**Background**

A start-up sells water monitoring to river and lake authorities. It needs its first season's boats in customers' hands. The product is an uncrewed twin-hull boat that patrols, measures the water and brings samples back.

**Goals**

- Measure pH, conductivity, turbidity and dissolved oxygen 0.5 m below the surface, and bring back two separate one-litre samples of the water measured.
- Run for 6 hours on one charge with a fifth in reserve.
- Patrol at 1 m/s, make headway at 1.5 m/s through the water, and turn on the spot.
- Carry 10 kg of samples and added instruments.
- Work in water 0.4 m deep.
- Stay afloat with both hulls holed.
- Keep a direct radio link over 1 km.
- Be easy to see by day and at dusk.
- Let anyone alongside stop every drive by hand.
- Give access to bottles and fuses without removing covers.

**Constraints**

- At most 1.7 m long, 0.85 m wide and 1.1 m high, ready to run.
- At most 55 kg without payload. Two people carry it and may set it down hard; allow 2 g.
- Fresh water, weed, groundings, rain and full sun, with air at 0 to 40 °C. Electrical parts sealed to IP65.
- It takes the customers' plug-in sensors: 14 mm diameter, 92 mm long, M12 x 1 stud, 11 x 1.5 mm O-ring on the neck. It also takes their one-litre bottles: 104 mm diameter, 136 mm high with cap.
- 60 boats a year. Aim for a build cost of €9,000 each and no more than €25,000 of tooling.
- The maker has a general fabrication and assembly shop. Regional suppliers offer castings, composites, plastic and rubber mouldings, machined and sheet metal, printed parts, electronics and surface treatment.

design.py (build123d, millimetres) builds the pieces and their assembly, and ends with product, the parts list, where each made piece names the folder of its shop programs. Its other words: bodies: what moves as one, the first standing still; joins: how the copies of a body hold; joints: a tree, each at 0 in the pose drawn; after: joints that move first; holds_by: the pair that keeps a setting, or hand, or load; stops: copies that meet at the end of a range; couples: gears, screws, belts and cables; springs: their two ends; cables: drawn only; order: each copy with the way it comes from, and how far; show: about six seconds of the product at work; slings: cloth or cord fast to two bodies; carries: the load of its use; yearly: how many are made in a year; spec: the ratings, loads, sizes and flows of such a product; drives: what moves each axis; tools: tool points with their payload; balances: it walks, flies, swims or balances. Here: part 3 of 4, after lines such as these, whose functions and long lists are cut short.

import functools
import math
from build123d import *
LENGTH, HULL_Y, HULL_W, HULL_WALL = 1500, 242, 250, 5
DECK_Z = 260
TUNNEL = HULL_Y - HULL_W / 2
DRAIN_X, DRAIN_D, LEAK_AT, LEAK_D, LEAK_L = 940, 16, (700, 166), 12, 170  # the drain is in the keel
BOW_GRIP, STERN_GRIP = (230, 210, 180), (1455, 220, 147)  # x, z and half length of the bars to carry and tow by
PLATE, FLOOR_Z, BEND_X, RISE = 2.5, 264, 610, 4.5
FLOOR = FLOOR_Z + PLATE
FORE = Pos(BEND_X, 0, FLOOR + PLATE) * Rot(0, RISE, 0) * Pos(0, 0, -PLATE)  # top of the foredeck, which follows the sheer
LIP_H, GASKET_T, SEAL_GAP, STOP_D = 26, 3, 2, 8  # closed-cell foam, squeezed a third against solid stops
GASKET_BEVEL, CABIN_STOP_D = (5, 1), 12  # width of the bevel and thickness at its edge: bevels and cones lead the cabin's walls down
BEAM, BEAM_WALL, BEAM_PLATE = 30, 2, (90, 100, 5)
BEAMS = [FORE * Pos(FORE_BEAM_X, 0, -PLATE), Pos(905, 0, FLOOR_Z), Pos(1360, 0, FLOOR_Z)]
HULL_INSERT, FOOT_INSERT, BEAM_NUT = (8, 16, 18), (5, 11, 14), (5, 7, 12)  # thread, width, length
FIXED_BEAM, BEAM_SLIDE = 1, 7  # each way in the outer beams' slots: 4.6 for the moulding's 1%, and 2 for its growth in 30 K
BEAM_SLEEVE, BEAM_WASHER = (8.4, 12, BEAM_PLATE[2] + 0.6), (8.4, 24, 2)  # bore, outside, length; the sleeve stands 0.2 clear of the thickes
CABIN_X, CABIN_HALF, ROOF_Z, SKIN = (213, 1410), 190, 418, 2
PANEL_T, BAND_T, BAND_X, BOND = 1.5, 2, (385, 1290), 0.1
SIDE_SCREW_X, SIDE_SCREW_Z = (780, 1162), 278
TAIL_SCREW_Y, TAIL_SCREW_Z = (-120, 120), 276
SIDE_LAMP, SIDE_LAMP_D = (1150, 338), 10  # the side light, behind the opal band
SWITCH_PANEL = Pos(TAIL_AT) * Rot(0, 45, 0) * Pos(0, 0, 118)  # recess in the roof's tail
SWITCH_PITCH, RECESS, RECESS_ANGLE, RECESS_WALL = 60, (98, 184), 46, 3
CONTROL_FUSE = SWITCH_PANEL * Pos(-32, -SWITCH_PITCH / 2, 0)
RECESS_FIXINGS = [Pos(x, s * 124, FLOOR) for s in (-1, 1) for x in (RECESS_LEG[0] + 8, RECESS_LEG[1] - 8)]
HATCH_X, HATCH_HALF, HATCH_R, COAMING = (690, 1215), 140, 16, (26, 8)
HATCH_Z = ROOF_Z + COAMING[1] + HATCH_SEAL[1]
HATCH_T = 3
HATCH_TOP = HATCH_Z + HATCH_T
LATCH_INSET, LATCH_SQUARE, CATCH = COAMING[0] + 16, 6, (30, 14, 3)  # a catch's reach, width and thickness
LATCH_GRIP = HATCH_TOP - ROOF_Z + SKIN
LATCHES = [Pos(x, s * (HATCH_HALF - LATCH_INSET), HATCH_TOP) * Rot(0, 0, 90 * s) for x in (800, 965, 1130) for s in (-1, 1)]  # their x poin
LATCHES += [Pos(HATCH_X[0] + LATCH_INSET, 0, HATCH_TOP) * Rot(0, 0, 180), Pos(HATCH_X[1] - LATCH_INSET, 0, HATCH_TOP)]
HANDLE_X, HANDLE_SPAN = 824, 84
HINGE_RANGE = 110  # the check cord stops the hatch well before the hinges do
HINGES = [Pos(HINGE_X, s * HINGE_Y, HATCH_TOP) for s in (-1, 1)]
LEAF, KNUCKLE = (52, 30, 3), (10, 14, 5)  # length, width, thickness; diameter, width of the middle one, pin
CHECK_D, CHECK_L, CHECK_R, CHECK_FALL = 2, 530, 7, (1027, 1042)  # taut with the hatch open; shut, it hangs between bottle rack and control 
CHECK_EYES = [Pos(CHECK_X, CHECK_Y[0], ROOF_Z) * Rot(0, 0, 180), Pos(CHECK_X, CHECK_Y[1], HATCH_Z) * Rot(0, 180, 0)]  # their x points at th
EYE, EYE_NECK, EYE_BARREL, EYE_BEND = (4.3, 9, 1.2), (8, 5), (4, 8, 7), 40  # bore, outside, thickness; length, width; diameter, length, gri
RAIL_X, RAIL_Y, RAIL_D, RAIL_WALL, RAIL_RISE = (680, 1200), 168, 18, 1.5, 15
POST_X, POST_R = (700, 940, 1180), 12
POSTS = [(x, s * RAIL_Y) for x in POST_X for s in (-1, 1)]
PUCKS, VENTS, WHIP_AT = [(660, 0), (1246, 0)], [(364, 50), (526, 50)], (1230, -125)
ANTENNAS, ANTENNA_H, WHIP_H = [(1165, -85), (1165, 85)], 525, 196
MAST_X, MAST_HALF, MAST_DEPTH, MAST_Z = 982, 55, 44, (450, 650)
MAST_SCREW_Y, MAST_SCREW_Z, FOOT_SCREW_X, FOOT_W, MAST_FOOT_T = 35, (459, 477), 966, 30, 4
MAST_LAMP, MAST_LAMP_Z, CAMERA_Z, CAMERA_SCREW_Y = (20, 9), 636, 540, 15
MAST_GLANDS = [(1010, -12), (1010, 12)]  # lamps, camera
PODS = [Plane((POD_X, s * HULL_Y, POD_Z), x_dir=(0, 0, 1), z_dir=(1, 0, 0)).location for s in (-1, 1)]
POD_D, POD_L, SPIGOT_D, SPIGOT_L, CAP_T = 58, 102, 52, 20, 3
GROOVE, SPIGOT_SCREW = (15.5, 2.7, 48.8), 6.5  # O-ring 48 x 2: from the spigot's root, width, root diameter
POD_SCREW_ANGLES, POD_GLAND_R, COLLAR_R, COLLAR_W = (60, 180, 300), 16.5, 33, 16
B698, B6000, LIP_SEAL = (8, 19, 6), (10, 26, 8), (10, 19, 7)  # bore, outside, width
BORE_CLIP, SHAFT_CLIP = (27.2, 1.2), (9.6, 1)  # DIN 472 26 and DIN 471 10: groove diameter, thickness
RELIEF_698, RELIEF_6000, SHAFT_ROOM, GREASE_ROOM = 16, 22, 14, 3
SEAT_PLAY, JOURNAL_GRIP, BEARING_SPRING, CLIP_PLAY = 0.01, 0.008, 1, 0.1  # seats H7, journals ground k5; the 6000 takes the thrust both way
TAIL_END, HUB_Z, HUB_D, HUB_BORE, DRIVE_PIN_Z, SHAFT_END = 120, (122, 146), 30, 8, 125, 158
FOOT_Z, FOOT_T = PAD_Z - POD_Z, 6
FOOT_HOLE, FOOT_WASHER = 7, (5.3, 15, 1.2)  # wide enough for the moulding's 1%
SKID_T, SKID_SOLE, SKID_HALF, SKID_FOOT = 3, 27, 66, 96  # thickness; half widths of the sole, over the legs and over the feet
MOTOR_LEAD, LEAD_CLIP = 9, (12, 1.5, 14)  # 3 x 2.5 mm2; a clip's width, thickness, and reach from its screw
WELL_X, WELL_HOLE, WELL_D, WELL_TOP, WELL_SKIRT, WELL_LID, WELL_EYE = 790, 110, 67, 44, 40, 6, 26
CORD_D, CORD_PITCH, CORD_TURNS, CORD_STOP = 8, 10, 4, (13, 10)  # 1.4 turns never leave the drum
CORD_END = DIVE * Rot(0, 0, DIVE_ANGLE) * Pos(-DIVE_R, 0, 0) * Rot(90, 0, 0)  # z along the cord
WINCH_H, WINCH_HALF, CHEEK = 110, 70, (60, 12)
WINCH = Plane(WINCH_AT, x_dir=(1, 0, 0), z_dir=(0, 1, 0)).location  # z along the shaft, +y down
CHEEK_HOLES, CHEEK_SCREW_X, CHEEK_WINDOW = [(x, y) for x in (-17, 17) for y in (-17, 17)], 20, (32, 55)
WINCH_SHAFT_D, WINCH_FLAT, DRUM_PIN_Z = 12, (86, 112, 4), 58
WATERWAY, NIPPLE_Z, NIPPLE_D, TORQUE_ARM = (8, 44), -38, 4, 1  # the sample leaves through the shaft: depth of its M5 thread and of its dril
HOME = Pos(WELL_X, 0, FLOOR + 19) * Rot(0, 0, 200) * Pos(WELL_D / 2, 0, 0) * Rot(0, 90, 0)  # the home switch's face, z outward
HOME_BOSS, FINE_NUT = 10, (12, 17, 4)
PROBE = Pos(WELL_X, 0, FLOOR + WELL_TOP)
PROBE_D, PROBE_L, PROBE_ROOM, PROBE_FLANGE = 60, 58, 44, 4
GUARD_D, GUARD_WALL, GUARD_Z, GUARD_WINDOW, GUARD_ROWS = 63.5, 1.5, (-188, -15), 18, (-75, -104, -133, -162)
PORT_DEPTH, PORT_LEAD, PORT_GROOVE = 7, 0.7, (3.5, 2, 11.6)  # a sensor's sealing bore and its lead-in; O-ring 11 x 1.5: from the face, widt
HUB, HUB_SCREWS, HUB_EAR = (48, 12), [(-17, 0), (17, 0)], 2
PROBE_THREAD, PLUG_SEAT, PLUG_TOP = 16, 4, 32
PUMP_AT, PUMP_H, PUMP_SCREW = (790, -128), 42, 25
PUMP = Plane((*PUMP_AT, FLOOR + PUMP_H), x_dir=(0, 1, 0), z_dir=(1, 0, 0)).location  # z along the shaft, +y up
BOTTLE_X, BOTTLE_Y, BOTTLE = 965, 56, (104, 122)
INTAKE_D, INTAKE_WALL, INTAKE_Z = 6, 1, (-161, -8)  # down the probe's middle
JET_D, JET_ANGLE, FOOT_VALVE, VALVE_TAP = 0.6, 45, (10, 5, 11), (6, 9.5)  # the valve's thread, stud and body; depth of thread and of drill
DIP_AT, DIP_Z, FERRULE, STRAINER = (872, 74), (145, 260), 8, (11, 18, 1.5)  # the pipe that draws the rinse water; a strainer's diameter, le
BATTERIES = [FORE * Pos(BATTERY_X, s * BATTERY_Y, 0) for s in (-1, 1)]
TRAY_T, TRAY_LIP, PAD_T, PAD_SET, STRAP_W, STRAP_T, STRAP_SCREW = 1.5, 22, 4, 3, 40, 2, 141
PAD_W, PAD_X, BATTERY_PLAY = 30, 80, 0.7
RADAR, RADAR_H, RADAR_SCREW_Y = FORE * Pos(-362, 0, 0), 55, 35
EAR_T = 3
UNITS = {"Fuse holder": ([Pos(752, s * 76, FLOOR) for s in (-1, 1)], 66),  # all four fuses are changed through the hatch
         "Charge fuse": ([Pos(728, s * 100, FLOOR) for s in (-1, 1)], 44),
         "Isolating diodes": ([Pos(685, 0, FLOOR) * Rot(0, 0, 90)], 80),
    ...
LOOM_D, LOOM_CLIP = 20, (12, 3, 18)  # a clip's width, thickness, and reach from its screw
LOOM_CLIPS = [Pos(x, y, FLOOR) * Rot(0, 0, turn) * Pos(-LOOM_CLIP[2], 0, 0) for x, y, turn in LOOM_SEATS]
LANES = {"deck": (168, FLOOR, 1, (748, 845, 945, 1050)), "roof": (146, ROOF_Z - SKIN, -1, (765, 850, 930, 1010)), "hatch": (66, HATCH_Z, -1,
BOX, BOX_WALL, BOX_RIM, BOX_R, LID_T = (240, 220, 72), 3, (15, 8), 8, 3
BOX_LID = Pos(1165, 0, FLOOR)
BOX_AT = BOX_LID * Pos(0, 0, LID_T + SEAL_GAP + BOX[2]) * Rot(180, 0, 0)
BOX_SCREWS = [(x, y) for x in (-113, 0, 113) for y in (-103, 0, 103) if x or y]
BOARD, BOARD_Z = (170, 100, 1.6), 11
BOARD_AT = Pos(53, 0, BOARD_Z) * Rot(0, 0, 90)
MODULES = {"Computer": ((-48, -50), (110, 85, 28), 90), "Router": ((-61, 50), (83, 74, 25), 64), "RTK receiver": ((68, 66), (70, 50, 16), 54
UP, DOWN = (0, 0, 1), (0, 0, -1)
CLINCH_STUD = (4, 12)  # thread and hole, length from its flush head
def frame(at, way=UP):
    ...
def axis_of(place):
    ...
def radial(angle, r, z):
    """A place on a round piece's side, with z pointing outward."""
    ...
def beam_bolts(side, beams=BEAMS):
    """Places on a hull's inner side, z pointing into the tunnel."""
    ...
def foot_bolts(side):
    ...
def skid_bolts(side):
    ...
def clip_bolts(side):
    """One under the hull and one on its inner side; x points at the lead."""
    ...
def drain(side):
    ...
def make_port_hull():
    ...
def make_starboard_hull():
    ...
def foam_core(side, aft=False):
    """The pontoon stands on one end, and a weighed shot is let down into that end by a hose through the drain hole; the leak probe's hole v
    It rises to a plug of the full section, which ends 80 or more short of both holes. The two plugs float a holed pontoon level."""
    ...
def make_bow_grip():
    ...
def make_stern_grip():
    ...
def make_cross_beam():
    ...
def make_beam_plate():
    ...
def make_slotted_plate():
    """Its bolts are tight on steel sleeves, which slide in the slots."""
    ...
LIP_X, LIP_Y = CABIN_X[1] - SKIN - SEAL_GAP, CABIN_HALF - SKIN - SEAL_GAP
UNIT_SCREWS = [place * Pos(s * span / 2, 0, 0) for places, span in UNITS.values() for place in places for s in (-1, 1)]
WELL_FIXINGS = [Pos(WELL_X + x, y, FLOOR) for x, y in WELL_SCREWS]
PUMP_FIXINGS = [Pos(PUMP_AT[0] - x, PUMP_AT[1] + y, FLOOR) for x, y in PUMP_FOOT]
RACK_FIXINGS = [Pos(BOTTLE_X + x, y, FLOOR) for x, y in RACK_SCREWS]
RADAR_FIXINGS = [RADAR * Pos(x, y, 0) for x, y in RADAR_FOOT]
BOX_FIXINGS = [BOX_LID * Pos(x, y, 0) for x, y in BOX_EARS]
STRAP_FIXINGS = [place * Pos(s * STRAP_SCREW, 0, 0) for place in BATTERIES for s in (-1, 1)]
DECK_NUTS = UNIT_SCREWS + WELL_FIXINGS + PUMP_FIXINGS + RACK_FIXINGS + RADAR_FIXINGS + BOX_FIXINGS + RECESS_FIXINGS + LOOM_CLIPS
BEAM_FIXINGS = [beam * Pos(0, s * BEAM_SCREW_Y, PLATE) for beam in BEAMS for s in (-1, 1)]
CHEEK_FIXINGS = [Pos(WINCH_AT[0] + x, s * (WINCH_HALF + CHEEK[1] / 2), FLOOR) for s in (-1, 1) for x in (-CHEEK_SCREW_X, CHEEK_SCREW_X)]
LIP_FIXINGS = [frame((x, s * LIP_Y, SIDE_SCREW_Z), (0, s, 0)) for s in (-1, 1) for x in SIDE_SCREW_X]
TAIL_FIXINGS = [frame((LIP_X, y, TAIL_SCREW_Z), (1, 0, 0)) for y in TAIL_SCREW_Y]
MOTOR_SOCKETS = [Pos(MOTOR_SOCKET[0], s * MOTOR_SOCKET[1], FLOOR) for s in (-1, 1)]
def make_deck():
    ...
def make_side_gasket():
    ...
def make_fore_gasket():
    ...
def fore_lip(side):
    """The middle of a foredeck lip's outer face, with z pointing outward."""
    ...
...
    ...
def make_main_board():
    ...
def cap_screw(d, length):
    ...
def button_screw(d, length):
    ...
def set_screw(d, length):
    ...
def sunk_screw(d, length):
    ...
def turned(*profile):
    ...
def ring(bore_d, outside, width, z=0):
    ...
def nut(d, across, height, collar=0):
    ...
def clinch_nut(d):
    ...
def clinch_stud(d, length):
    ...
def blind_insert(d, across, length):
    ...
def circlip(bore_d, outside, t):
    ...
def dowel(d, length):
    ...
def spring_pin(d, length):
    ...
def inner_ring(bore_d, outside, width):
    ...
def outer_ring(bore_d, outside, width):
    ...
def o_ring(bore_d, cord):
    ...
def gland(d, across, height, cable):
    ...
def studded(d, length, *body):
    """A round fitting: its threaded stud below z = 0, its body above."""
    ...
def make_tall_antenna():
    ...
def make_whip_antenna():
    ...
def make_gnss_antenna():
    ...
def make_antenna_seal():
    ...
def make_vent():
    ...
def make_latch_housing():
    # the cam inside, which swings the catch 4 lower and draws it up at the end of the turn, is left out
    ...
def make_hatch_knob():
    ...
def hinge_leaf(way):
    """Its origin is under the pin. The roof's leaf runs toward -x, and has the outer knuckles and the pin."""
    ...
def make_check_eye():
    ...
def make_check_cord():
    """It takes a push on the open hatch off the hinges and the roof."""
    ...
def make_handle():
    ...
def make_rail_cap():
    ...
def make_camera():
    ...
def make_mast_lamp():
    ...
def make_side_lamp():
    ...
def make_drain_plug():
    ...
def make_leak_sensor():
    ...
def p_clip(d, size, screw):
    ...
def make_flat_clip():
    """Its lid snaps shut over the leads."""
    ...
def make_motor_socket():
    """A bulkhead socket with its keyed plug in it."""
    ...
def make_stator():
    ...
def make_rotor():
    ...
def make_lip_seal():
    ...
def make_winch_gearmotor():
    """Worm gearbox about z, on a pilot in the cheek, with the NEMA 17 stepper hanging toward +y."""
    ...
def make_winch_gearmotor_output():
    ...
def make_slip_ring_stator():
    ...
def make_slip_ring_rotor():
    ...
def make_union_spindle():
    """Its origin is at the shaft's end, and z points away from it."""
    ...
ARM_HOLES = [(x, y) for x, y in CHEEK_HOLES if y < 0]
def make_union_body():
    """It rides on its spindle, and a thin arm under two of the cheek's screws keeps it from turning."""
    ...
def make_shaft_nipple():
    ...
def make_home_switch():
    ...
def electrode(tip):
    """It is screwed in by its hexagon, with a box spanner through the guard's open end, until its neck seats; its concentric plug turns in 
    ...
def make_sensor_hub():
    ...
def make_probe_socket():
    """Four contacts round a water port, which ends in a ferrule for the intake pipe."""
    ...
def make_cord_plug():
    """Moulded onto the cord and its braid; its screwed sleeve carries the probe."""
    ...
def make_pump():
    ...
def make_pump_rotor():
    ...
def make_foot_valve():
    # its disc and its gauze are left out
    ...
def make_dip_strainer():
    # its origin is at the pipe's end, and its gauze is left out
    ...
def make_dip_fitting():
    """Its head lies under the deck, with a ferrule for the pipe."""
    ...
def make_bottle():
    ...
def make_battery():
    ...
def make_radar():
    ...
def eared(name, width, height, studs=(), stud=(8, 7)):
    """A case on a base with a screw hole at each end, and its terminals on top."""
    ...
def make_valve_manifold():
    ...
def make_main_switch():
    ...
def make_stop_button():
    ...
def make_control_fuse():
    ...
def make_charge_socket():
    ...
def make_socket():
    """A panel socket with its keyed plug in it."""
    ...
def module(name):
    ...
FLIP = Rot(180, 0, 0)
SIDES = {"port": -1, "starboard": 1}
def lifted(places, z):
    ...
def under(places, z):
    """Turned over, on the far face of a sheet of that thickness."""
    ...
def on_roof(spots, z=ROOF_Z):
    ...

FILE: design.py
def on_box(spots):
    return [BOX_AT * place for place in spots]


def on_pods(*places):
    return {name: [pod * place for place in places] for name, pod in zip(SIDES, PODS)}


CHEEKS = [WINCH * Pos(0, 0, WINCH_HALF) * Rot(0, 180, 0), WINCH * Pos(0, 0, -WINCH_HALF)]
GEARMOTOR = WINCH * Pos(0, 0, WINCH_HALF + CHEEK[1])
RADAR_FACE = RADAR * Pos(0, 0, RADAR_H) * Rot(0, 90, 0)
SIDE_LAMPS = [frame((SIDE_LAMP[0], s * (CABIN_HALF - SKIN), SIDE_LAMP[1]), (0, -s, 0)) for s in (-1, 1)]
UNION = WINCH * Pos(0, 0, -JOURNAL) * FLIP
SOCKETS, SMAS = on_box(BOX_SOCKETS), on_box(BOX_SMAS)
RINSE, DIP = PROBE * Pos(0, 0, TIPS), Pos(*DIP_AT, DIP_Z[0])
SLIDING_BEAMS = [k for k in range(len(BEAMS)) if k != FIXED_BEAM]
CATCHES = lifted(LATCHES, -LATCH_GRIP - CATCH[2])


def beam_ends(k):
    return [BEAMS[k] * Pos(0, s * TUNNEL, 0) * Rot(0, 0, 90 - 90 * s) * Rot(90, 0, 0) for s in (-1, 1)]


def washer_seats(side):
    return [place for k, beam in enumerate(BEAMS) for place in lifted(beam_bolts(side, [beam]), BEAM_PLATE[2] if k == FIXED_BEAM else BEAM_SLEEVE[2])]


# Each piece that comes in several copies: where they are, by the job that they do
PLACES = {
    "Hull insert M8": {name: beam_bolts(s) for name, s in SIDES.items()},
    "Hull insert M5": {name: foot_bolts(s) + clip_bolts(s) + skid_bolts(s) for name, s in SIDES.items()},
    "Beam plate": {FIXED_BEAM: beam_ends(FIXED_BEAM)},
    "Slotted plate": {k: beam_ends(k) for k in SLIDING_BEAMS},
    "Rivet nut M5": {k: lifted(BEAM_FIXINGS[2 * k:2 * k + 2], -PLATE) for k in range(len(BEAMS))},
    "Beam sleeve": {name: beam_bolts(s, [BEAMS[k] for k in SLIDING_BEAMS]) for name, s in SIDES.items()},
    "Washer M8": {name: washer_seats(s) for name, s in SIDES.items()},
    "Cap screw M8x20": {name: lifted(washer_seats(s), BEAM_WASHER[2]) for name, s in SIDES.items()},
    "Washer M5": {name: lifted(foot_bolts(s), FOOT_T) + lifted(skid_bolts(s), SKID_T) for name, s in SIDES.items()},
    "Cap screw M5x16": {name: lifted(foot_bolts(s), FOOT_T + FOOT_WASHER[2]) for name, s in SIDES.items()},
    "Cap screw M5x12": {name: lifted(skid_bolts(s), SKID_T + FOOT_WASHER[2]) for name, s in SIDES.items()},
    "Lead clip": {name: clip_bolts(s) for name, s in SIDES.items()},
    "Loom clip": {"deck": LOOM_CLIPS},
    "Flat clip": {name: [frame((x, s * y, z), (0, 0, way)) for s in ((-1, 1) if name == "deck" else (1,)) for x in xs] for name, (y, z, way, xs) in LANES.items()},
    "Cap screw M4x20": {"gearmotor": [CHEEKS[0] * Pos(x, y, 0) for x, y in CHEEK_HOLES],
                        "slip ring": [UNION * Pos(x, y, CHEEK[1] - B6000[2] + TORQUE_ARM * ((x, y) in ARM_HOLES)) for x, y in CHEEK_HOLES]},
    "Button screw M5x35": {"rails": on_roof(POSTS, ROOF_Z + RAIL_RISE + POST_R)},
    "Button screw M5x10": {"beams": BEAM_FIXINGS, "winch": under(CHEEK_FIXINGS, PLATE), "straps": lifted(STRAP_FIXINGS, TRAY_T + STRAP_T),
                           "feet": on_roof(FOOT_FIXINGS, HATCH_TOP + MAST_FOOT_T), "stays": on_roof(STAY_FIXINGS, HATCH_TOP + SKIN),
                           **{name: lifted(clip_bolts(s), LEAD_CLIP[1]) for name, s in SIDES.items()}},
    "Button screw M4x25": {"hinges": on_roof(ROOF_LEAF_FIXINGS, HATCH_TOP + LEAF[2])},
    "Button screw M4x16": {**on_pods(*(place for z in POD_SCREW_Z for place in pod_screws(COLLAR_R + 1, z))), "probe": [PROBE * place for place in probe_screws(GUARD_D / 2)]},

    "Button screw M4x12": {"cabin": lifted(LIP_FIXINGS, SEAL_GAP + SKIN + BOND + PANEL_T) + lifted(TAIL_FIXINGS, SEAL_GAP + SKIN)},
    "Button screw M4x8": {"units": lifted(UNIT_SCREWS, EAR_T), "well": lifted(WELL_FIXINGS, EAR_T), "rack": lifted(RACK_FIXINGS, SKIN), "box": lifted(BOX_FIXINGS, LID_T),
                          "recess": lifted(RECESS_FIXINGS, EAR_T), "pump foot": lifted(PUMP_FIXINGS, PLATE), "pump": under([PUMP * Pos(s * PUMP_SCREW, 0, 0) for s in (-1, 1)], PLATE),
                          "radar foot": lifted(RADAR_FIXINGS, PLATE), "radar": [RADAR_FACE * Pos(0, s * RADAR_SCREW_Y, PLATE) for s in (-1, 1)],
                          "mast": under(MAST_SCREWS, 0), "stays": STAY_SCREWS, "handle": under(on_roof(HANDLE_SCREWS, HATCH_Z), 0),
                          "hinges": on_roof(HATCH_LEAF_FIXINGS, HATCH_TOP + LEAF[2]), "catches": under(CATCHES, 0.8), "loom": lifted(LOOM_CLIPS, LOOM_CLIP[1])},
    "Washer M4": {"catches": under(CATCHES, 0)},
    "Button screw M3x8": {"camera": [CAMERA * Pos(s * CAMERA_SCREW_Y, 0, SKIN) for s in (-1, 1)], "hub": [PROBE * Pos(x, y, PLATE_TOP + HUB_EAR) for x, y in HUB_SCREWS]},
    "Sunk screw M3x8": {"lid": [BOX_LID * place for place in LID_SCREWS[:len(BOX_SCREWS)]], "modules": [BOX_LID * place for place in LID_SCREWS[len(BOX_SCREWS):]]},
    "Cabin stop": {"deck": LIP_FIXINGS + TAIL_FIXINGS},
    "Button screw M3x6": {"board": lifted(on_box(BOARD_POSTS), BOARD[2])},
    "Insert M3": {"box": on_box(BOARD_POSTS + RIM_POSTS)},
    "Clinch nut M4": {"deck": under(DECK_NUTS + LIP_FIXINGS + TAIL_FIXINGS, PLATE), "roof": under(on_roof(ROOF_LEAF_FIXINGS), SKIN), "hatch": under(on_roof(HATCH_LEAF_FIXINGS, HATCH_TOP), HATCH_T),
                      "port foot": lifted(MAST_SCREWS[:2], SKIN + MAST_FOOT_T), "starboard foot": lifted(MAST_SCREWS[2:], SKIN + MAST_FOOT_T),
                      "port stay": under(STAY_SCREWS[:1], 2 * SKIN), "starboard stay": under(STAY_SCREWS[1:], 2 * SKIN)},
    "Clinch nut M5": {"deck": under(STRAP_FIXINGS, PLATE), "roof": under(on_roof(POSTS), SKIN), "hatch": under(on_roof(FOOT_FIXINGS + STAY_FIXINGS, HATCH_TOP), HATCH_T)},
    "Clinch stud M4": {"roof": lifted(CHECK_EYES[:1], -SKIN), "hatch": lifted(CHECK_EYES[1:], -HATCH_T)},
    "Lock nut M4": {"roof": lifted(CHECK_EYES[:1], EYE[2]), "hatch": lifted(CHECK_EYES[1:], EYE[2])},
    "Gland M12": {"probe": [PROBE * frame((0, 0, SENSOR_FACE), DOWN)], "hatch": on_roof(MAST_GLANDS, HATCH_TOP)},
    "Gland M16": on_pods(frame((POD_GLAND_R, 0, -CAP_T), DOWN)),
    "Motor socket": {"deck": under(MOTOR_SOCKETS, PLATE)},
    "Nut M20": {"deck": MOTOR_SOCKETS},
    "Nut M16": {"hatch": under(on_roof(ANTENNAS, HATCH_TOP) + LATCHES, HATCH_T)},
    "Nut M12": {"roof": under(on_roof(PUCKS + VENTS), SKIN), "box": under(on_box([BOX_BREATHER]), BOX_WALL), "hatch": under(on_roof(MAST_GLANDS, HATCH_TOP), HATCH_T),
                "panel": under([CONTROL_FUSE], RECESS_WALL)},
    "Nut M12x1": {"box": under(SOCKETS, BOX_WALL), "trapped": under([HOME], -FINE_NUT[2]), "lock": lifted([HOME], HOME_BOSS), "deck": [Pos(*DIP_AT, FLOOR)]},
    "Nut M22": {"panel": [SWITCHES[0], *under(SWITCHES[1:], RECESS_WALL)]},
    "SMA nut": {"roof": under(on_roof([WHIP_AT]), SKIN), "box": under(SMAS, BOX_WALL)},
    "SMA bulkhead": {"box": SMAS},
    "Vent": {"roof": on_roof(VENTS), "box": on_box([BOX_BREATHER])},
    "O-ring": {**on_pods(Pos(0, 0, GROOVE[0]), Pos(0, 0, POD_L - GROOVE[0])), "probe": [PROBE * Pos(0, 0, GROOVE[0] - PROBE_L)]},
    "Sensor O-ring": {k: [PROBE * port * Pos(0, 0, -PORT_GROOVE[0])] for k, port in enumerate(PORTS)},
    "Lip seal": on_pods(*(Pos(0, 0, z) for z in SEAL_Z)),
    "Bearing 6000": {**on_pods(Pos(0, 0, TAIL_Z)), "winch": lifted(CHEEKS, -B6000[2])},
    "Battery pad": {side: [place * Pos(s * PAD_X, 0, TRAY_T) for s in (-1, 1)] for side, place in zip(SIDES, BATTERIES)},
    "Socket M12": {"box": SOCKETS},
    "Rail post": {name: on_roof([(x, s * RAIL_Y) for x in POST_X]) for name, s in SIDES.items()},
    "Rail cap": {name: [frame((x, s * RAIL_Y, ROOF_Z + RAIL_RISE), (way, 0, 0)) for x, way in zip(RAIL_X, (-1, 1))] for name, s in SIDES.items()},
}


def places(piece):
    return [place for job in PLACES[piece].values() for place in job]


def copies(piece, *jobs):
    """The names of a piece's copies that do these jobs."""
    owners = [job for job, some in PLACES[piece].items() for _ in some]
    return [f"{piece}-{k + 1}" for k, job in enumerate(owners) if job in jobs]


def at(shape, spots):
    return [place * shape for place in spots]


if __name__ == "__main__":
    assembly = Compound(children=[
        Pos(0, -HULL_Y, 0) * make_port_hull(),  # Port hull-1
        Pos(0, HULL_Y, 0) * make_starboard_hull(),  # Starboard hull-1
        Pos(0, -HULL_Y, 0) * foam_core(-1),  # Port foam-1
        Pos(0, HULL_Y, 0) * foam_core(1),  # Starboard foam-1
        Pos(0, -HULL_Y, 0) * foam_core(-1, aft=True),  # Port aft foam-1
        Pos(0, HULL_Y, 0) * foam_core(1, aft=True),  # Starboard aft foam-1
        *at(blind_insert(*HULL_INSERT), places("Hull insert M8")),  # Hull insert M8
        *at(blind_insert(*FOOT_INSERT), places("Hull insert M5")),  # Hull insert M5
        *at(make_drain_plug(), [drain(s) for s in (-1, 1)]),  # Drain plug
        *at(make_leak_sensor(), [Pos(LEAK_AT[0], s * LEAK_AT[1], DECK_Z) for s in (-1, 1)]),  # Leak sensor
        *at(make_cross_beam(), BEAMS),  # Cross beam
        *at(make_beam_plate(), places("Beam plate")),  # Beam plate
        *at(make_slotted_plate(), places("Slotted plate")),  # Slotted plate
        Pos(BOW_GRIP[0], 0, BOW_GRIP[1]) * make_bow_grip(),  # Bow grip-1
        Pos(STERN_GRIP[0], 0, STERN_GRIP[1]) * make_stern_grip(),  # Stern grip-1
        Location() * make_deck(),  # Deck-1
        *at(make_side_gasket(), [Pos(0, s * LIP_Y, SIDE_SCREW_Z) * Rot(-90 * s, 0, 0) for s in (-1, 1)]),  # Side gasket
        *at(make_fore_gasket(), [fore_lip(s) for s in (-1, 1)]),  # Fore gasket
        Pos(LIP_X, 0, TAIL_SCREW_Z) * Rot(90, 90, 0) * make_tail_gasket(),  # Tail gasket-1

        *at(make_pylon(), PODS),  # Pylon
        *at(make_duct(), PODS),  # Duct
        *at(make_skid(), [Pos(0, s * HULL_Y, 0) for s in (-1, 1)]),  # Skid
        *at(make_motor_tube(), PODS),  # Motor tube
        *at(make_front_cap(), PODS),  # Front cap
        *at(make_tail_cap(), PODS),  # Tail cap
        *at(make_stator(), PODS),  # Stator
        *at(make_rotor(), PODS),  # Rotor
        *at(make_propeller_shaft(), PODS),  # Propeller shaft
        PODS[0] * make_port_propeller(),  # Port propeller-1
        PODS[1] * make_starboard_propeller(),  # Starboard propeller-1
        *at(dowel(3, 20), [pod * radial(0, -10, DRIVE_PIN_Z) for pod in PODS]),  # Drive pin
        *at(ring(6.4, 18, 1.6), lifted(PODS, HUB_Z[1])),  # Washer M6
        *at(nut(6, 10, 5.2, 1.8), lifted(PODS, HUB_Z[1] + 1.6)),  # Lock nut M6
        *at(inner_ring(*B698), lifted(PODS, SHAFT_START)),  # Bearing 698 inner
        *at(outer_ring(*B698), lifted(PODS, SHAFT_START)),  # Bearing 698 outer
        *at(inner_ring(*B6000), places("Bearing 6000")),  # Bearing 6000 inner
        *at(outer_ring(*B6000), places("Bearing 6000")),  # Bearing 6000 outer
        *at(ring(RELIEF_698 + 0.4, B698[1] - 0.2, BEARING_SPRING), lifted(PODS, SHAFT_START - BEARING_SPRING)),  # Bearing spring
        *at(circlip(RELIEF_6000, *BORE_CLIP), lifted(PODS, TAIL_Z - BORE_CLIP[1])),  # Bore circlip
        *at(circlip(SHAFT_CLIP[0], 13.2, SHAFT_CLIP[1]), lifted(PODS, CLIP_Z)),  # Shaft circlip
        *at(make_lip_seal(), places("Lip seal")),  # Lip seal
        *at(o_ring(48, 2), places("O-ring")),  # O-ring
        *at(p_clip(MOTOR_LEAD, LEAD_CLIP, 5), places("Lead clip")),  # Lead clip
        *at(make_motor_socket(), places("Motor socket")),  # Motor socket

        Pos(WELL_X, 0, FLOOR) * make_well(),  # Well-1
        HOME * make_home_switch(),  # Home switch-1
        *at(make_winch_cheek(), CHEEKS),  # Winch cheek
        WINCH * make_winch_shaft(),  # Winch shaft-1
        WINCH * make_drum(),  # Drum-1
        WINCH * radial(0, -15, DRUM_PIN_Z) * spring_pin(4, 30),  # Drum pin-1
        GEARMOTOR * make_winch_gearmotor(),  # Winch gearmotor-1
        GEARMOTOR * make_winch_gearmotor_output(),  # Winch gearmotor output-1
        CHEEKS[1] * make_slip_ring_stator(),  # Slip ring stator-1
        CHEEKS[1] * make_slip_ring_rotor(),  # Slip ring rotor-1
        UNION * make_union_spindle(),  # Union spindle-1
        UNION * make_union_body(),  # Union body-1
        WINCH * radial(0, R_SHAFT, NIPPLE_Z) * make_shaft_nipple(),  # Shaft nipple-1
        WINCH * CORD_END * ring(CORD_D, *CORD_STOP),  # Cord stop-1
        PROBE * make_probe_body(),  # Probe body-1
        PROBE * make_probe_socket(),  # Probe socket-1
        PROBE * make_cord_plug(),  # Cord plug-1
        PROBE * make_sensor_plate(),  # Sensor plate-1
        PROBE * Pos(0, 0, PLATE_TOP) * make_sensor_hub(),  # Sensor hub-1
        PROBE * make_probe_guard(),  # Probe guard-1
        PROBE * PORTS[0] * electrode(9),  # pH sensor-1
        PROBE * PORTS[1] * electrode(10),  # Conductivity sensor-1
        PROBE * PORTS[2] * electrode(11),  # Turbidity sensor-1
        PROBE * PORTS[3] * electrode(11),  # Oxygen sensor-1
        *at(o_ring(11, 1.5), places("Sensor O-ring")),  # Sensor O-ring
        PROBE * Pos(0, 0, INTAKE_Z[0]) * make_intake_pipe(),  # Intake pipe-1
        RINSE * make_rinse_nozzle(),  # Rinse nozzle-1
        RINSE * NOZZLE_SCREW * set_screw(3, 3),  # Set screw M3x3-1
        RINSE * VALVE_SEAT * make_foot_valve(),  # Foot valve-1
        Pos(*DIP_AT, FLOOR_Z) * FLIP * make_dip_fitting(),  # Dip fitting-1
        DIP * make_dip_pipe(),  # Dip pipe-1
        DIP * make_dip_strainer(),  # Dip strainer-1

        Pos(*PUMP_AT, FLOOR) * Rot(0, 0, 180) * make_pump_bracket(),  # Pump bracket-1
        PUMP * make_pump(),  # Pump-1
        PUMP * make_pump_rotor(),  # Pump rotor-1
        *at(make_valve_manifold(), UNITS["Valve manifold"][0]),  # Valve manifold
        Pos(BOTTLE_X, 0, FLOOR) * make_bottle_rack(),  # Bottle rack-1
        *at(make_bottle(), [Pos(BOTTLE_X, s * BOTTLE_Y, FLOOR) for s in (-1, 1)]),  # Bottle

        *at(make_battery_tray(), BATTERIES),  # Battery tray
        *at(make_battery_pad(), places("Battery pad")),  # Battery pad
        *at(make_battery(), lifted(BATTERIES, TRAY_T + PAD_SET)),  # Battery
        *at(make_battery_strap(), lifted(BATTERIES, TRAY_T)),  # Battery strap
        *at(eared("Fuse holder", 22, 22, (-15, 15)), UNITS["Fuse holder"][0]),  # Fuse holder
        *at(eared("Charge fuse", 18, 18, (-8, 8)), UNITS["Charge fuse"][0]),  # Charge fuse
        *at(eared("Isolating diodes", 26, 18, (-22, 0, 22)), UNITS["Isolating diodes"][0]),  # Isolating diodes
        *at(eared("Contactor", 36, 32), UNITS["Contactor"][0]),  # Contactor
        *at(eared("Minus bar", 30, 20), UNITS["Minus bar"][0]),  # Minus bar
        *at(eared("Brake chopper", 30, 22), UNITS["Brake chopper"][0]),  # Brake chopper
        *at(eared("Breaker", 26, 32), UNITS["Breaker"][0]),  # Breaker
        *at(eared("Motor controller", 44, 30), UNITS["Motor controller"][0]),  # Motor controller
        *at(p_clip(LOOM_D, LOOM_CLIP, 4), places("Loom clip")),  # Loom clip
        *at(make_flat_clip(), places("Flat clip")),  # Flat clip
        RADAR * make_radar_bracket(),  # Radar bracket-1
        RADAR_FACE * make_radar(),  # Radar-1

        BOX_AT * make_control_box(),  # Control box-1
        BOX_AT * Pos(0, 0, BOX[2]) * make_box_gasket(),  # Box gasket-1
        BOX_LID * make_box_lid(),  # Box lid-1
        BOX_AT * BOARD_AT * make_main_board(),  # Main board-1
        BOX_LID * Pos(*MODULES["Computer"][0], LID_T) * module("Computer"),  # Computer-1
        BOX_LID * Pos(*MODULES["Router"][0], LID_T) * module("Router"),  # Router-1
        BOX_LID * Pos(*MODULES["RTK receiver"][0], LID_T) * module("RTK receiver"),  # RTK receiver-1
        *at(make_socket(), places("Socket M12")),  # Socket M12
        *at(studded(6.35, 10, (5, 0), (5, 3), (4, 3), (4, 12)), places("SMA bulkhead")),  # SMA bulkhead

        Location() * make_roof(),  # Roof-1
        Location() * make_port_side(),  # Port side-1
        Location() * make_starboard_side(),  # Starboard side-1
        Location() * make_front_face(),  # Front face-1
        Location() * make_port_panel(),  # Port panel-1
        Location() * make_starboard_panel(),  # Starboard panel-1
        Location() * make_port_crest(),  # Port crest-1
        Location() * make_starboard_crest(),  # Starboard crest-1
        Location() * make_port_light_band(),  # Port light band-1
        Location() * make_starboard_light_band(),  # Starboard light band-1
        *at(make_side_lamp(), SIDE_LAMPS),  # Side lamp
        Location() * make_switch_recess(),  # Switch recess-1
        Location() * make_recess_gasket(),  # Recess gasket-1
        SWITCHES[0] * Pos(0, 0, -RECESS_WALL) * make_main_switch(),  # Main switch-1
        SWITCHES[1] * make_stop_button(),  # Stop button-1
        SWITCHES[2] * make_charge_socket(),  # Charge socket-1
        CONTROL_FUSE * make_control_fuse(),  # Control fuse-1
        *at(make_rail(), [Pos(0, s * RAIL_Y, ROOF_Z + RAIL_RISE) for s in (-1, 1)]),  # Rail
        *at(make_rail_post(), places("Rail post")),  # Rail post
        *at(make_rail_cap(), places("Rail cap")),  # Rail cap
        *at(make_antenna_seal(), on_roof(PUCKS)),  # Antenna seal
        *at(make_gnss_antenna(), on_roof(PUCKS, ROOF_Z + SEAL_GAP)),  # GNSS antenna
        Pos(*WHIP_AT, ROOF_Z) * make_whip_antenna(),  # Whip antenna-1
        *at(make_vent(), places("Vent")),  # Vent

        Pos(0, 0, ROOF_Z) * make_coaming(),  # Coaming-1
        Pos(0, 0, ROOF_Z + COAMING[1]) * make_hatch_gasket(),  # Hatch gasket-1
        Pos(0, 0, HATCH_Z) * make_hatch(),  # Hatch-1
        *at(make_hinge_block(), lifted(HINGES, ROOF_Z - HATCH_TOP)),  # Hinge block
        *at(hinge_leaf(-1), HINGES),  # Hinge roof leaf
        *at(hinge_leaf(1), HINGES),  # Hinge hatch leaf
        *at(make_check_eye(), CHECK_EYES),  # Check eye
        Location() * make_check_cord(),  # Check cord-1
        *at(make_latch_housing(), LATCHES),  # Latch housing
        *at(make_hatch_catch(), CATCHES),  # Hatch catch
        *at(make_hatch_knob(), LATCHES),  # Hatch knob
        Pos(HANDLE_X, 0, HATCH_TOP) * make_handle(),  # Handle-1
        *at(make_tall_antenna(), on_roof(ANTENNAS, HATCH_TOP)),  # Tall antenna
        Location() * make_mast(),  # Mast-1
        *at(make_mast_foot(), [Pos(MAST_X + SKIN, s * MAST_SCREW_Y, HATCH_TOP) for s in (-1, 1)]),  # Mast foot
        Location() * make_port_stay(),  # Port stay-1
        Location() * make_starboard_stay(),  # Starboard stay-1
        CAMERA * make_camera(),  # Camera-1
        *at(make_mast_lamp(), MAST_LAMPS),  # Mast lamp

        *at(cap_screw(8, 20), places("Cap screw M8x20")),  # Cap screw M8x20
        *at(cap_screw(5, 16), places("Cap screw M5x16")),  # Cap screw M5x16
        *at(cap_screw(5, 12), places("Cap screw M5x12")),  # Cap screw M5x12
        *at(cap_screw(4, 20), places("Cap screw M4x20")),  # Cap screw M4x20
        *at(button_screw(5, 35), places("Button screw M5x35")),  # Button screw M5x35
        *at(button_screw(5, 10), places("Button screw M5x10")),  # Button screw M5x10
        *at(button_screw(4, 25), places("Button screw M4x25")),  # Button screw M4x25
        *at(button_screw(4, 16), places("Button screw M4x16")),  # Button screw M4x16
        *at(button_screw(4, 12), places("Button screw M4x12")),  # Button screw M4x12
        *at(button_screw(4, 8), places("Button screw M4x8")),  # Button screw M4x8
        *at(button_screw(3, 8), places("Button screw M3x8")),  # Button screw M3x8
        *at(button_screw(3, 6), places("Button screw M3x6")),  # Button screw M3x6
        *at(sunk_screw(3, 8), places("Sunk screw M3x8")),  # Sunk screw M3x8
        *at(ring(*BEAM_SLEEVE), places("Beam sleeve")),  # Beam sleeve
        *at(ring(*BEAM_WASHER), places("Washer M8")),  # Washer M8
        *at(ring(*FOOT_WASHER), places("Washer M5")),  # Washer M5
        *at(ring(4.3, 9, 0.8), places("Washer M4")),  # Washer M4
        *at(turned((2.15, 0), (CABIN_STOP_D / 2, 0), (CABIN_STOP_D / 2, 0.4), (3.5, SEAL_GAP), (2.15, SEAL_GAP)), places("Cabin stop")),  # Cabin stop
        *at(ring(*BEAM_NUT, -BEAM_NUT[2]), places("Rivet nut M5")),  # Rivet nut M5
        *at(ring(3, 4, 5, -5), places("Insert M3")),  # Insert M3
        *at(clinch_nut(4), places("Clinch nut M4")),  # Clinch nut M4
        *at(clinch_nut(5), places("Clinch nut M5")),  # Clinch nut M5
        *at(clinch_stud(*CLINCH_STUD), places("Clinch stud M4")),  # Clinch stud M4
        *at(nut(4, 7, 3.2, 1.8), places("Lock nut M4")),  # Lock nut M4
        *at(gland(12, 15, 22, INTAKE_D), places("Gland M12")),  # Gland M12
        *at(gland(16, 19, 25, MOTOR_LEAD), places("Gland M16")),  # Gland M16
        *at(nut(22, 27, 4), places("Nut M22")),  # Nut M22
        *at(nut(20, 24, 4), places("Nut M20")),  # Nut M20
        *at(nut(16, 20, 4), places("Nut M16")),  # Nut M16
        *at(nut(12, 17, 4), places("Nut M12")),  # Nut M12
        *at(nut(*FINE_NUT), places("Nut M12x1")),  # Nut M12x1
        *at(nut(6.35, 8, 2), places("SMA nut")),  # SMA nut
    ])


# ---------------------------------------------------------------- pieces
BLACK, GREY, YELLOW, STEEL = "#16181b paint", "#565a60 paint", "#e8ee0a paint", "stainless steel"
SHEET, BAR, MARINE, HARD_STAINLESS, NYLON = "aluminium 5052-H32", "aluminium 6061-T6", "stainless steel 316", "stainless steel 420", "PA12"


def made(material, finish, *names):
    return {name: {"folder": name.lower().replace(" ", "_"), "material": material, "finish": finish} for name in names}


def bought(what, finish, material, grams, *threads):
    return {"bought": what, "finish": finish, "material": material, "grams": grams, **({"threads": list(threads)} if threads else {})}


def standard(what, finish=STEEL):
    return {"bought": what, "finish": finish, **({"material": MARINE} if finish == STEEL else {})}


def male(d, pitch, z0, z1):
    return {"male": True, "d": d, "pitch": pitch, "from": [0, 0, z0], "to": [0, 0, z1]}


def female(d, pitch, z0, z1, x=0, y=0):
    return {"male": False, "d": d, "pitch": pitch, "from": [x, y, z0], "to": [x, y, z1]}


def sensor(what):
    return bought(f"plug-in {what} sensor for a multiprobe, 14 x 92, M12 stud with O-ring neck and concentric plug, IP68", "dark grey plastic", "PPS-GF40", 30, male(12, 1, -PORT_DEPTH, -ELECTRODE_STUD))


def boxed(name, what, finish, grams):
    return bought(what, finish, "aluminium 6063-T6", grams, *(female(3, 0.5, 0, 8, s * MODULES[name][2] / 2) for s in (-1, 1)))


GEARMOTOR_NAME = "sealed worm gearbox 30:1, self-locking, 10 mm D-bore, 22 mm pilot, with NEMA 17 stepper 24 V 1.2 A, IP65"
SLIP_RING_NAME = "sealed through-bore slip ring, 12 mm bore with clamp collar, 4 x 2 A, IP65"
UNION_NAME = "rotary union for water, M5 to 4 mm hose barb, with torque arm"
MOTOR_NAME = "frameless brushless motor 50 x 30, 24 V 350 W, 0.8 N m, potted"
PUMP_NAME = "peristaltic pump, 3 rollers, 4 mm tube, sealed reversing gear motor 20:1 24 V 12 W with Hall pulse, IP65"
HINGE_NAME = f"one-way torque hinge 3.5 N m, free in opening, opens to {HINGE_RANGE} degrees"
LATCH_NAME = "quarter-turn compression latch with knob and detents, 4 mm draw, 16 mm hole, 17.5 mm grip, IP66"
PIECES = {
    **made("HDPE", "#1b2026 plastic", "Port hull", "Starboard hull"),
    **made(BAR, BLACK, "Cross beam", "Rail", "Bow grip", "Stern grip"),
    **made(BAR, "anodised aluminium", "Motor tube", "Front cap", "Tail cap"),
    **made(BAR, "aluminium", "Winch cheek"), **made(SHEET, "anodised aluminium", "Skid"),
    **made(SHEET, BLACK, "Beam plate", "Slotted plate", "Deck", "Mast", "Mast foot"),
    **made(SHEET, GREY, "Roof", "Port side", "Starboard side", "Hatch"),
    **made(SHEET, YELLOW, "Port panel", "Starboard panel", "Port crest", "Starboard crest"),
    **made(SHEET, "aluminium", "Pump bracket", "Radar bracket", "Bottle rack", "Battery tray", "Battery strap", "Box lid", "Port stay", "Starboard stay"),
    **made(MARINE, STEEL, "Winch shaft", "Probe guard", "Rinse nozzle", "Intake pipe", "Dip pipe", "Hatch catch"),
    **made(HARD_STAINLESS, STEEL, "Propeller shaft"),
    **made("acrylic", "#0b0c0e plastic", "Front face"),
    **made("acrylic", "white plastic", "Port light band", "Starboard light band"),

    **made("ASA", "black plastic", "Coaming"),
    **made("acetal (POM)", "black plastic", "Probe body", "Sensor plate"),
    **made(NYLON, "black plastic", "Pylon", "Duct", "Port propeller", "Starboard propeller", "Rail post", "Hinge block", "Switch recess"),
    **made(NYLON, "light grey plastic", "Well", "Drum"), **made(NYLON, "light grey paint", "Control box"),
    **made("foam", "black rubber", "Hatch gasket", "Fore gasket", "Side gasket", "Tail gasket", "Box gasket", "Recess gasket", "Battery pad"),
    **made("foam", "#c8702a rubber", "Antenna seal"),
    **made("FR4", "green", "Main board"),
    **{f"{name} {core}": bought("two-part polyurethane pouring resin, 32 kg/m3 when risen, closed-cell", "#d9c58a plastic", "resin", grams)
       for name in ("Port", "Starboard") for core, grams in (("foam", 540), ("aft foam", 485))},
    "Stator": bought(MOTOR_NAME, "copper", "electrical steel M270-35A", 290),
    "Rotor": bought(MOTOR_NAME, "steel", "steel C45", 125),
    "Bearing spring": bought("wave spring for a 19 mm bearing seat, 2 mm free, 20 N at 1 mm", STEEL, "stainless spring steel 301", 0.2),
    "Bore circlip": {**bought("circlip DIN 472, 26 x 1.2", STEEL, "stainless spring steel 301", 1.6), "flexible": True},
    "Shaft circlip": {**bought("circlip DIN 471, 10 x 1", STEEL, "stainless spring steel 301", 0.4), "flexible": True},
    "Lip seal": bought("shaft seal 10 x 19 x 7, NBR, stainless spring", "black rubber", "rubber NBR", 3),
    "Winch gearmotor": bought(GEARMOTOR_NAME, "dark grey paint", "aluminium A380", 600, *(female(4, 0.7, 0, 11, x, y) for x, y in CHEEK_HOLES)),
    "Winch gearmotor output": bought(GEARMOTOR_NAME, "brass", "phosphor bronze", 60),
    "Slip ring stator": bought(SLIP_RING_NAME, "black plastic", "PA6-GF30", 45, *(female(4, 0.7, 0, 8, x, y) for x, y in CHEEK_HOLES)),
    "Slip ring rotor": bought(SLIP_RING_NAME, "aluminium", BAR, 18),
    "Union spindle": bought(UNION_NAME, STEEL, MARINE, 7, male(5, 0.8, 0, -6)),
    "Union body": bought(UNION_NAME, STEEL, MARINE, 25),
    "Shaft nipple": bought("hose nipple for 3 mm tube, 4 mm plain shank", STEEL, MARINE, 0.5),
    "Cord stop": bought("split clamp sleeve for 8 mm cable, 13 x 10, holds 300 N", STEEL, MARINE, 6),
    "Cord plug": bought("underwater hybrid plug, 4 poles and water port, screwed sleeve M14, IP68", "black plastic", "PPS-GF40", 10, female(14, 1, PLUG_SEAT, PLUG_SEAT + 10)),
    "Probe socket": bought("underwater hybrid socket, 4 poles and water port with 6 mm ferrule, M16 with face seal, IP68", STEEL, MARINE, 40,
                           male(PROBE_THREAD, 1.5, 0, -12), male(14, 1, PLUG_SEAT, PLUG_SEAT + 10)),
    "Sensor hub": bought("potted multiprobe hub, 4 sensor ports to RS-485, 24 V 2 W", "dark grey plastic", "PPS-GF40", 35),
    "Home switch": bought("full-metal inductive switch M12, 6 mm range on stainless, 24 V, NPN open collector, IP68", STEEL, MARINE, 25, male(12, 1, 0, 32)),
    "pH sensor": sensor("pH"), "Conductivity sensor": sensor("conductivity, temperature and depth"), "Turbidity sensor": sensor("turbidity"), "Oxygen sensor": sensor("optical dissolved oxygen"),
    "Pump": bought(PUMP_NAME, "#2b5fa8 plastic", "PA6-GF30", 260, *(female(4, 0.7, 0, 8, s * PUMP_SCREW) for s in (-1, 1))),
    "Pump rotor": bought(PUMP_NAME, "white plastic", "acetal (POM)", 15),
    "Foot valve": bought("miniature foot valve M10x1 with 0.3 mm strainer, opens at 0.02 bar", STEEL, MARINE, 7, male(FOOT_VALVE[0], 1, 0, -FOOT_VALVE[1])),
    "Dip fitting": bought("bulkhead fitting M12x1, 6 mm ferrule to 4 mm hose barb", STEEL, MARINE, 20, male(12, 1, 0, -10)),
    "Dip strainer": bought("push-on suction strainer for 6 mm tube, 0.3 mm gauze", "black plastic", "TPE", 1),
    "Valve manifold": bought("manifold with 3 solenoid valves for flow either way, potted coils 24 V 3 W each, IP65", "dark grey plastic", "PPS-GF40", 180),
    "Bottle": bought("sample bottle 1 litre, wide mouth, vented cap with hose barb", "white plastic", "HDPE", 75),
    "Battery": bought("LiFePO4 battery pack 25.6 V 25 Ah with BMS protection and thermistor, keyed touch-proof plugs, IP67", "#274b7a plastic", "ABS V0", 5500),
    "Fuse holder": bought("sealed MIDI fuse holder with 40 A fuse", "black plastic", "PA6-GF30 V0", 45),
    "Charge fuse": bought("sealed blade fuse holder with 15 A fuse", "black plastic", "PA6-GF30 V0", 20),
    "Breaker": bought("sealed thermal circuit breaker 30 A, 32 V, self-resetting, with terminal boots", "black plastic", "PA6-GF30 V0", 40),
    "Brake chopper": bought("shunt regulator with brake resistor, clamps at 30.5 V, 30 A peak, 50 W, potted", "aluminium", "aluminium 6063-T6", 70),
    "Isolating diodes": bought("ideal diode battery isolator, 2 inputs, 60 V 100 A, potted, with terminal boots", "aluminium", "aluminium 6063-T6", 90),
    "Contactor": bought("sealed DC contactor 100 A, coil 24 V 3 W", "black plastic", "PBT-GF30 V0", 110),
    "Minus bar": bought("covered bus bar, 8 studs, 100 A", "black plastic", "PA6-GF30 V0", 90),
    "Motor controller": bought("sensorless brushless motor controller 24 V 40 A, reversing, potted", "#a32620 paint", "aluminium 6063-T6", 130),
    "Motor socket": bought("bulkhead socket M20 with keyed plug, 3 poles 35 A, IP68", "black plastic", "PA6-GF30 V0", 35, male(20, 1.5, 0, -12)),
    "Lead clip": bought("cushioned P-clip for 9 mm cable, M5", STEEL, MARINE, 4),
    "Loom clip": bought("cushioned P-clip for a 20 mm loom, M4", "black plastic", "PA6", 4),
    "Flat clip": bought("self-adhesive flat cable clip, 22 x 4, outdoor grade", "black plastic", "PA6", 1.5),
    "Main switch": bought("battery main switch 48 V 100 A, with terminal boots, IP67", "red plastic", "PA6-GF30 V0", 80, male(22, 1, 0, 12)),
    "Stop button": bought("latching emergency stop button 22 mm, 24 V 3 A, IP67", "red plastic", "PA6-GF30 V0", 45, male(22, 1, 0, -14)),
    "Charge socket": bought("charge socket 22 mm, 4 poles 15 A, with cap, IP68", "black plastic", "PA6-GF30 V0", 30, male(22, 1, 0, -14)),
    "Control fuse": bought("panel fuse holder 5 x 20, IP67, with 4 A slow fuse", "black plastic", "PA6-GF30 V0", 8, male(12, 1.5, 0, -12)),
    "Radar": bought("77 GHz obstacle radar, CAN, 24 V 3 W, IP67", "dark grey plastic", "PBT-GF30", 150, *(female(4, 0.7, 0, -8, 0, s * RADAR_SCREW_Y) for s in (-1, 1))),
    "Camera": bought("network camera 24 V 3 W, IP67", BLACK, "aluminium A380", 80, *(female(3, 0.5, 0, -8, s * CAMERA_SCREW_Y) for s in (-1, 1))),
    "Computer": boxed("Computer", "fanless computer with compass and 2.4 GHz receiver, 24 V 12 W", "dark grey paint", 320),
    "Router": boxed("Router", "4G and 5.8 GHz router 24 V 5 W", "light grey paint", 130),
    "RTK receiver": boxed("RTK receiver", "dual-antenna RTK receiver, USB, 5 V 1 W", "#2b5fa8 paint", 60),
    "Tall antenna": bought("glass-fibre antenna 4G / 5.8 GHz, M16 through-hole mount with seal", "black plastic", "PA6-GF30", 140, male(16, 1.5, 0, -18)),
    "Whip antenna": bought("whip antenna 2.4 GHz, SMA bulkhead", "black plastic", "TPU", 22, male(6.35, 0.7, 0, -12)),
    "GNSS antenna": bought("multiband GNSS antenna, through-hole mount M12, IP67", "white plastic", "ASA", 70, male(12, 1.5, 0, -16)),
    "SMA bulkhead": bought("SMA bulkhead socket with plug, sealed", "brass", "brass C360", 6, male(6.35, 0.7, 0, -10)),
    "Socket M12": bought("sealed panel socket M12 with plug, each pair with a coding of its own, 4 A, IP67", "black plastic", "PA6-GF30 V0", 16, male(12, 1, 0, -12)),
    "Mast lamp": bought("LED lamp module 24 V 1 W, IP67", "white plastic", "PC", 6),
    "Side lamp": bought("LED lamp module 10 mm 24 V 1 W, IP67", "white plastic", "PC", 5),
    "Leak sensor": bought("two-electrode leak probe 8 x 170, in a vented sealing bush for a 12 mm hole", "black plastic", "TPE", 18),
    "Drain plug": bought("expanding drain plug 16 mm, low head with hexagon socket", "black plastic", "rubber EPDM", 6),
    "Vent": bought("membrane pressure vent M12", "white plastic", "PA6", 7, male(12, 1.5, 0, -10)),
    "Handle": bought("bow handle 84 mm, M4", BLACK, BAR, 28, *(female(4, 0.7, 0, 10, s * HANDLE_SPAN / 2) for s in (-1, 1))),
    "Hinge roof leaf": bought(HINGE_NAME, BLACK, "zinc", 42), "Hinge hatch leaf": bought(HINGE_NAME, BLACK, "zinc", 34),
    "Check cord": bought(f"braided aramid cord 2 mm, made up as a lanyard of {CHECK_L} between its eyes, holds 500 N", "black fabric", "fabric", 2),
    "Check eye": bought("swaged lanyard eye M4 for 2 mm, bent 40 degrees", STEEL, MARINE, 1.2),
    "Latch housing": bought(LATCH_NAME, "black plastic", "PA6-GF30", 5, male(16, 1.5, 0, -12)),
    "Hatch knob": bought(LATCH_NAME, "black plastic", "PA6-GF30", 10, female(4, 0.7, -LATCH_GRIP - CATCH[2], 9 - LATCH_GRIP - CATCH[2])),
    "Rail cap": bought("domed ribbed tube plug 18 x 1.5", "black plastic", "TPE", 3),
    "Hull insert M8": bought("blind mould-in insert M8 for rotational moulding, knurled, with square waist, 16 x 18", STEEL, MARINE, 22, female(8, 1.25, 0, 2 - HULL_INSERT[2])),
    "Hull insert M5": bought("blind mould-in insert M5 for rotational moulding, knurled, with square waist, 11 x 14", STEEL, MARINE, 9, female(5, 0.8, 0, 2 - FOOT_INSERT[2])),
    "Rivet nut M5": bought("flush rivet nut M5", STEEL, MARINE, 2, female(5, 0.8, 0, -BEAM_NUT[2])),
    "Nut M22": bought("panel nut M22x1", "black plastic", "PA6-GF30", 2, female(22, 1, 0, 4)),
    "Nut M20": bought("panel nut M20x1.5", "black plastic", "PA6-GF30", 2, female(20, 1.5, 0, 4)),
    "Nut M16": bought("panel nut M16x1.5, nickel-plated", "chrome", "brass C360", 5, female(16, 1.5, 0, 4)),
    "Nut M12": bought("panel nut M12x1.5", "black plastic", "PA6-GF30", 1, female(12, 1.5, 0, 4)),
    "Nut M12x1": bought("thin nut M12x1, nickel-plated", "chrome", "brass C360", 4, female(12, 1, 0, 4)),
    "SMA nut": bought("SMA panel nut 1/4-36", "brass", "brass C360", 0.4, female(6.35, 0.7, 0, 2)),
    **{f"Cap screw {size}": standard(f"ISO4762 {size}") for size in ("M8x20", "M5x16", "M5x12", "M4x20")},
    **{f"Button screw {size}": standard(f"ISO7380 {size}") for size in ("M5x35", "M5x10", "M4x25", "M4x16", "M4x8", "M3x8", "M3x6")},
    "Button screw M4x12": {**standard("ISO7380 M4x12", "blackened steel"), "material": MARINE},
    "Sunk screw M3x8": standard("ISO10642 M3x8"), "Set screw M3x3": standard("ISO4026 M3x3"),
    **{f"Bearing {size} {part}": {**standard(f"BEARING {size}"), "material": HARD_STAINLESS} for size in (698, 6000) for part in ("inner", "outer")},  # with two rubber seals
    **{f"Clinch nut {size}": standard(f"CLINCH {size}") for size in ("M4", "M5")},
    "Clinch stud M4": standard("STUD M4x12"), "Lock nut M4": standard("ISO10511 M4"),
    **{f"Gland {size}": standard(f"GLAND {size}", "black plastic") for size in ("M12", "M16")},
    "Washer M8": bought("large washer ISO 7093, 8.4 x 24 x 2", STEEL, MARINE, 6.3), "Washer M4": standard("ISO7089 M4"),
    "Beam sleeve": bought("spacer sleeve 8.4 x 12 x 5.6", STEEL, MARINE, 2.6), "Cabin stop": bought("conical spacer 4.3 x 12 x 2", STEEL, MARINE, 0.9),
    "Washer M5": bought("large washer ISO 7093, 5.3 x 15 x 1.2", STEEL, MARINE, 1.5),
    "Washer M6": bought("large washer ISO 7093, 6.4 x 18 x 1.6", STEEL, MARINE, 2.8), "Lock nut M6": standard("ISO7040 M6"),
    "Drive pin": standard("ISO2338 3x20"), "Drum pin": bought("slotted spring pin ISO 8752, 4 x 30", STEEL, "stainless spring steel 301", 2), "Insert M3": standard("INSERT M3x5", "brass"),
    **{name: {**standard(f"ORING {size}", "black rubber"), "material": "rubber NBR"} for name, size in (("O-ring", "48x2"), ("Sensor O-ring", "11x1.5"))},
}
SENSORS = [f"{kind} sensor-1" for kind in ("pH", "Conductivity", "Turbidity", "Oxygen")]
NUMBERED = [(1, "port", "Port"), (2, "starboard", "Starboard")]
LATCH_NUMBERS = range(1, len(LATCHES) + 1)


def every(piece, count=2):
    return [f"{piece}-{k + 1}" for k in range(count)]


def plates(k):
    return copies("Beam plate", k) + copies("Slotted plate", k)


# ---------------------------------------------------------------- joins
def joined(some, other, how):
    return [[one, other, how] for one in some]


# The hull inserts are moulded in, and the skin in their square waists shuts them in and keys them.
# Every screw but the cabin's six goes in with medium thread-locking sealant, which also seals those of the box's lid.
JOINS = [
    *(join for n, side, name in NUMBERED for join in [
        *joined([f"Drain plug-{n}", f"Leak sensor-{n}"], f"{name} hull-1", "press"),  # the plug is swelled by its own screw
        [f"Stator-{n}", f"Motor tube-{n}", "glue"], [f"Rotor-{n}", f"Propeller shaft-{n}", "glue"],  # retaining compound
        *joined([f"Bearing 698 inner-{n}", f"Bearing 6000 inner-{n}"], f"Propeller shaft-{n}", "press"), [f"Bearing 6000 inner-{n + 2}", "Winch shaft-1", "press"],
        [f"Drive pin-{n}", f"Propeller shaft-{n}", "press"],  # m6 in H7, and shut in by the hub
        *joined(copies("Lip seal", side), f"Tail cap-{n}", "press"),
        [f"{name} side-1", "Roof-1", "weld"],  # TIG corner seam, dressed flush
        *joined(["Front face-1", f"{name} panel-1", f"{name} crest-1", f"{name} light band-1", f"Side lamp-{n}"], f"{name} side-1", "glue"),
        *joined([f"Fore gasket-{n}", f"Side gasket-{n}"], "Deck-1", "glue"), *joined(copies("Battery pad", side), f"Battery tray-{n}", "glue"),  # self-adhesive
        [f"Mast lamp-{n}", "Mast-1", "glue"], [f"Bottle-{n}", "Deck-1", "rests"],  # the hatch keeps the bottles from jumping out of their rack
        *joined(copies("Rail cap", side), f"Rail-{n}", "press"),
        *joined(copies("Clinch nut M4", f"{side} foot"), f"Mast foot-{n}", "press"), *joined(copies("Clinch nut M4", f"{side} stay"), f"{name} stay-1", "press")]),
    *(join for k in range(len(BEAMS)) for join in [
        *joined(plates(k), f"Cross beam-{k + 1}", "weld"),  # TIG fillet
        *joined(copies("Rivet nut M5", k), f"Cross beam-{k + 1}", "crimp")]),  # their bulb is left out
    *joined(copies("Clinch nut M4", "deck") + copies("Clinch nut M5", "deck"), "Deck-1", "press"),
    *joined(copies("Clinch nut M4", "roof") + copies("Clinch nut M5", "roof") + copies("Clinch stud M4", "roof"), "Roof-1", "press"),
    *joined(copies("Clinch nut M4", "hatch") + copies("Clinch nut M5", "hatch") + copies("Clinch stud M4", "hatch"), "Hatch-1", "press"),
    *joined(copies("Insert M3", "box"), "Control box-1", "press"),  # knurled and melted in
    *joined(["Front face-1", "Coaming-1"], "Roof-1", "glue"),
    ["Hatch gasket-1", "Coaming-1", "glue"], ["Recess gasket-1", "Switch recess-1", "glue"],
    *joined(["Tail gasket-1", *copies("Cabin stop", "deck")], "Deck-1", "glue"), ["Shaft nipple-1", "Winch shaft-1", "glue"],
    *(join for name in LANES for join in joined(copies("Flat clip", name), f"{name.capitalize()}-1", "glue")),
    ["Drum pin-1", "Winch shaft-1", "press"], ["Drum pin-1", "Drum-1", "press"],  # the pin is 4.4 across before it is driven
    ["Slip ring rotor-1", "Winch shaft-1", "clamp"],  # by its own collar
    *joined(every("Check eye"), "Check cord-1", "crimp"),
    ["Intake pipe-1", "Probe socket-1", "crimp"], ["Dip pipe-1", "Dip fitting-1", "crimp"], ["Dip strainer-1", "Dip pipe-1", "press"],
]


# ---------------------------------------------------------------- order of assembly
def put(names, way=UP, travel=60):
    return {"put": [names] if isinstance(names, str) else list(names), "from": [round(v, 4) for v in way], "travel": travel}


def fit(piece, *jobs, travel=25):
    """Puts a piece's copies in, each along its own axis."""
    ways = {}
    for name, place in zip(copies(piece, *jobs), [place for job, some in PLACES[piece].items() if job in jobs for place in some]):
        ways.setdefault(tuple(round(v, 4) for v in axis_of(place)), []).append(name)
    return [put(names, way, travel) for way, names in ways.items()]


def group(name, first, *steps):
    return {"group": name, "steps": [{"put": [first] if isinstance(first, str) else first}, *steps]}


def bearing(size, n):
    return [f"Bearing {size} inner-{n}", f"Bearing {size} outer-{n}"]


AFT, AHEAD, PORT, STARBOARD = (1, 0, 0), (-1, 0, 0), (0, -1, 0), (0, 1, 0)
FORE_UP, PANEL_OUT = axis_of(FORE), axis_of(SWITCH_PANEL)


def hull_steps(n, side, name):
    """The inserts are bolted to the mould's wall, so that they lie flush, and the pontoon leaves the mould with them."""
    return group(f"{side} hull", [f"{name} hull-1", *copies("Hull insert M8", side), *copies("Hull insert M5", side)],
                 *({"put": [f"{name} {core}-1"], "in_place": "poured"} for core in ("foam", "aft foam")), put(f"Drain plug-{n}", DOWN, 20))


def thruster_steps(n, side, name):
    rings, seals = copies("O-ring", side), copies("Lip seal", side)
    return [group(f"{side} front cap", f"Front cap-{n}", put(rings[0], AFT, 25), put(f"Bearing spring-{n}", AFT, 15), *fit("Gland M16", side)),
            group(f"{side} tail cap", f"Tail cap-{n}", put(rings[1], AHEAD, 15)),
            group(f"{side} rotor", f"Propeller shaft-{n}", put(bearing(6000, n), AFT, 80), put(f"Shaft circlip-{n}", AFT, 75), put(f"@{side} tail cap", AFT, 85), put(f"Bore circlip-{n}", AHEAD, 60),
                  put(f"Rotor-{n}", AHEAD, 50), put(bearing(698, n), AHEAD, 15)),
            group(f"{side} thruster", f"Motor tube-{n}", put(f"Stator-{n}", AHEAD, 80), put(f"@{side} front cap", AHEAD, 40), put(f"@{side} rotor", AFT, 90), put(seals[0], AFT, 60), put(seals[1], AFT, 50),
                  put(f"Drive pin-{n}", UP, 25), put(f"Pylon-{n}", AHEAD, 120), put(f"Duct-{n}", AFT, 80), *fit("Button screw M4x16", side), put(f"{name} propeller-1", AFT, 55), put(f"Washer M6-{n}", AFT, 30),
                  put(f"Lock nut M6-{n}", AFT, 30)),
            put(f"@{side} thruster", DOWN), put(f"Skid-{n}", DOWN, 130), *fit("Washer M5", side), *fit("Cap screw M5x16", side), *fit("Cap screw M5x12", side),
            *fit("Lead clip", side), *fit("Button screw M5x10", side)]


def hull_bolts(side):
    return [*fit("Beam sleeve", side), *fit("Washer M8", side), *fit("Cap screw M8x20", side)]


ORDER = [
    *(hull_steps(*one) for one in NUMBERED),
    *(group(f"beam {k + 1}", f"Cross beam-{k + 1}", put(plates(k)[0], PORT), put(plates(k)[1], STARBOARD), *fit("Rivet nut M5", k)) for k in range(len(BEAMS))),
    {"put": ["@port hull"]}, *(put(f"@beam {k + 1}", STARBOARD) for k in range(len(BEAMS))), *hull_bolts("port"),
    put(["Bow grip-1", "Stern grip-1"], STARBOARD, 80), put("@starboard hull", STARBOARD, 80), *hull_bolts("starboard"),  # the grips pilot the second hull
    *(step for one in NUMBERED for step in thruster_steps(*one)),
    group("deck", "Deck-1", *fit("Clinch nut M4", "deck"), *fit("Clinch nut M5", "deck"), *fit("Motor socket", "deck"), *fit("Nut M20", "deck"),
          put(["Fore gasket-1", "Side gasket-1"], PORT), put(["Fore gasket-2", "Side gasket-2"], STARBOARD), put("Tail gasket-1", AFT), *fit("Cabin stop", "deck")),
    put("@deck"), *fit("Button screw M5x10", "beams"), put(every("Leak sensor"), UP, 200),
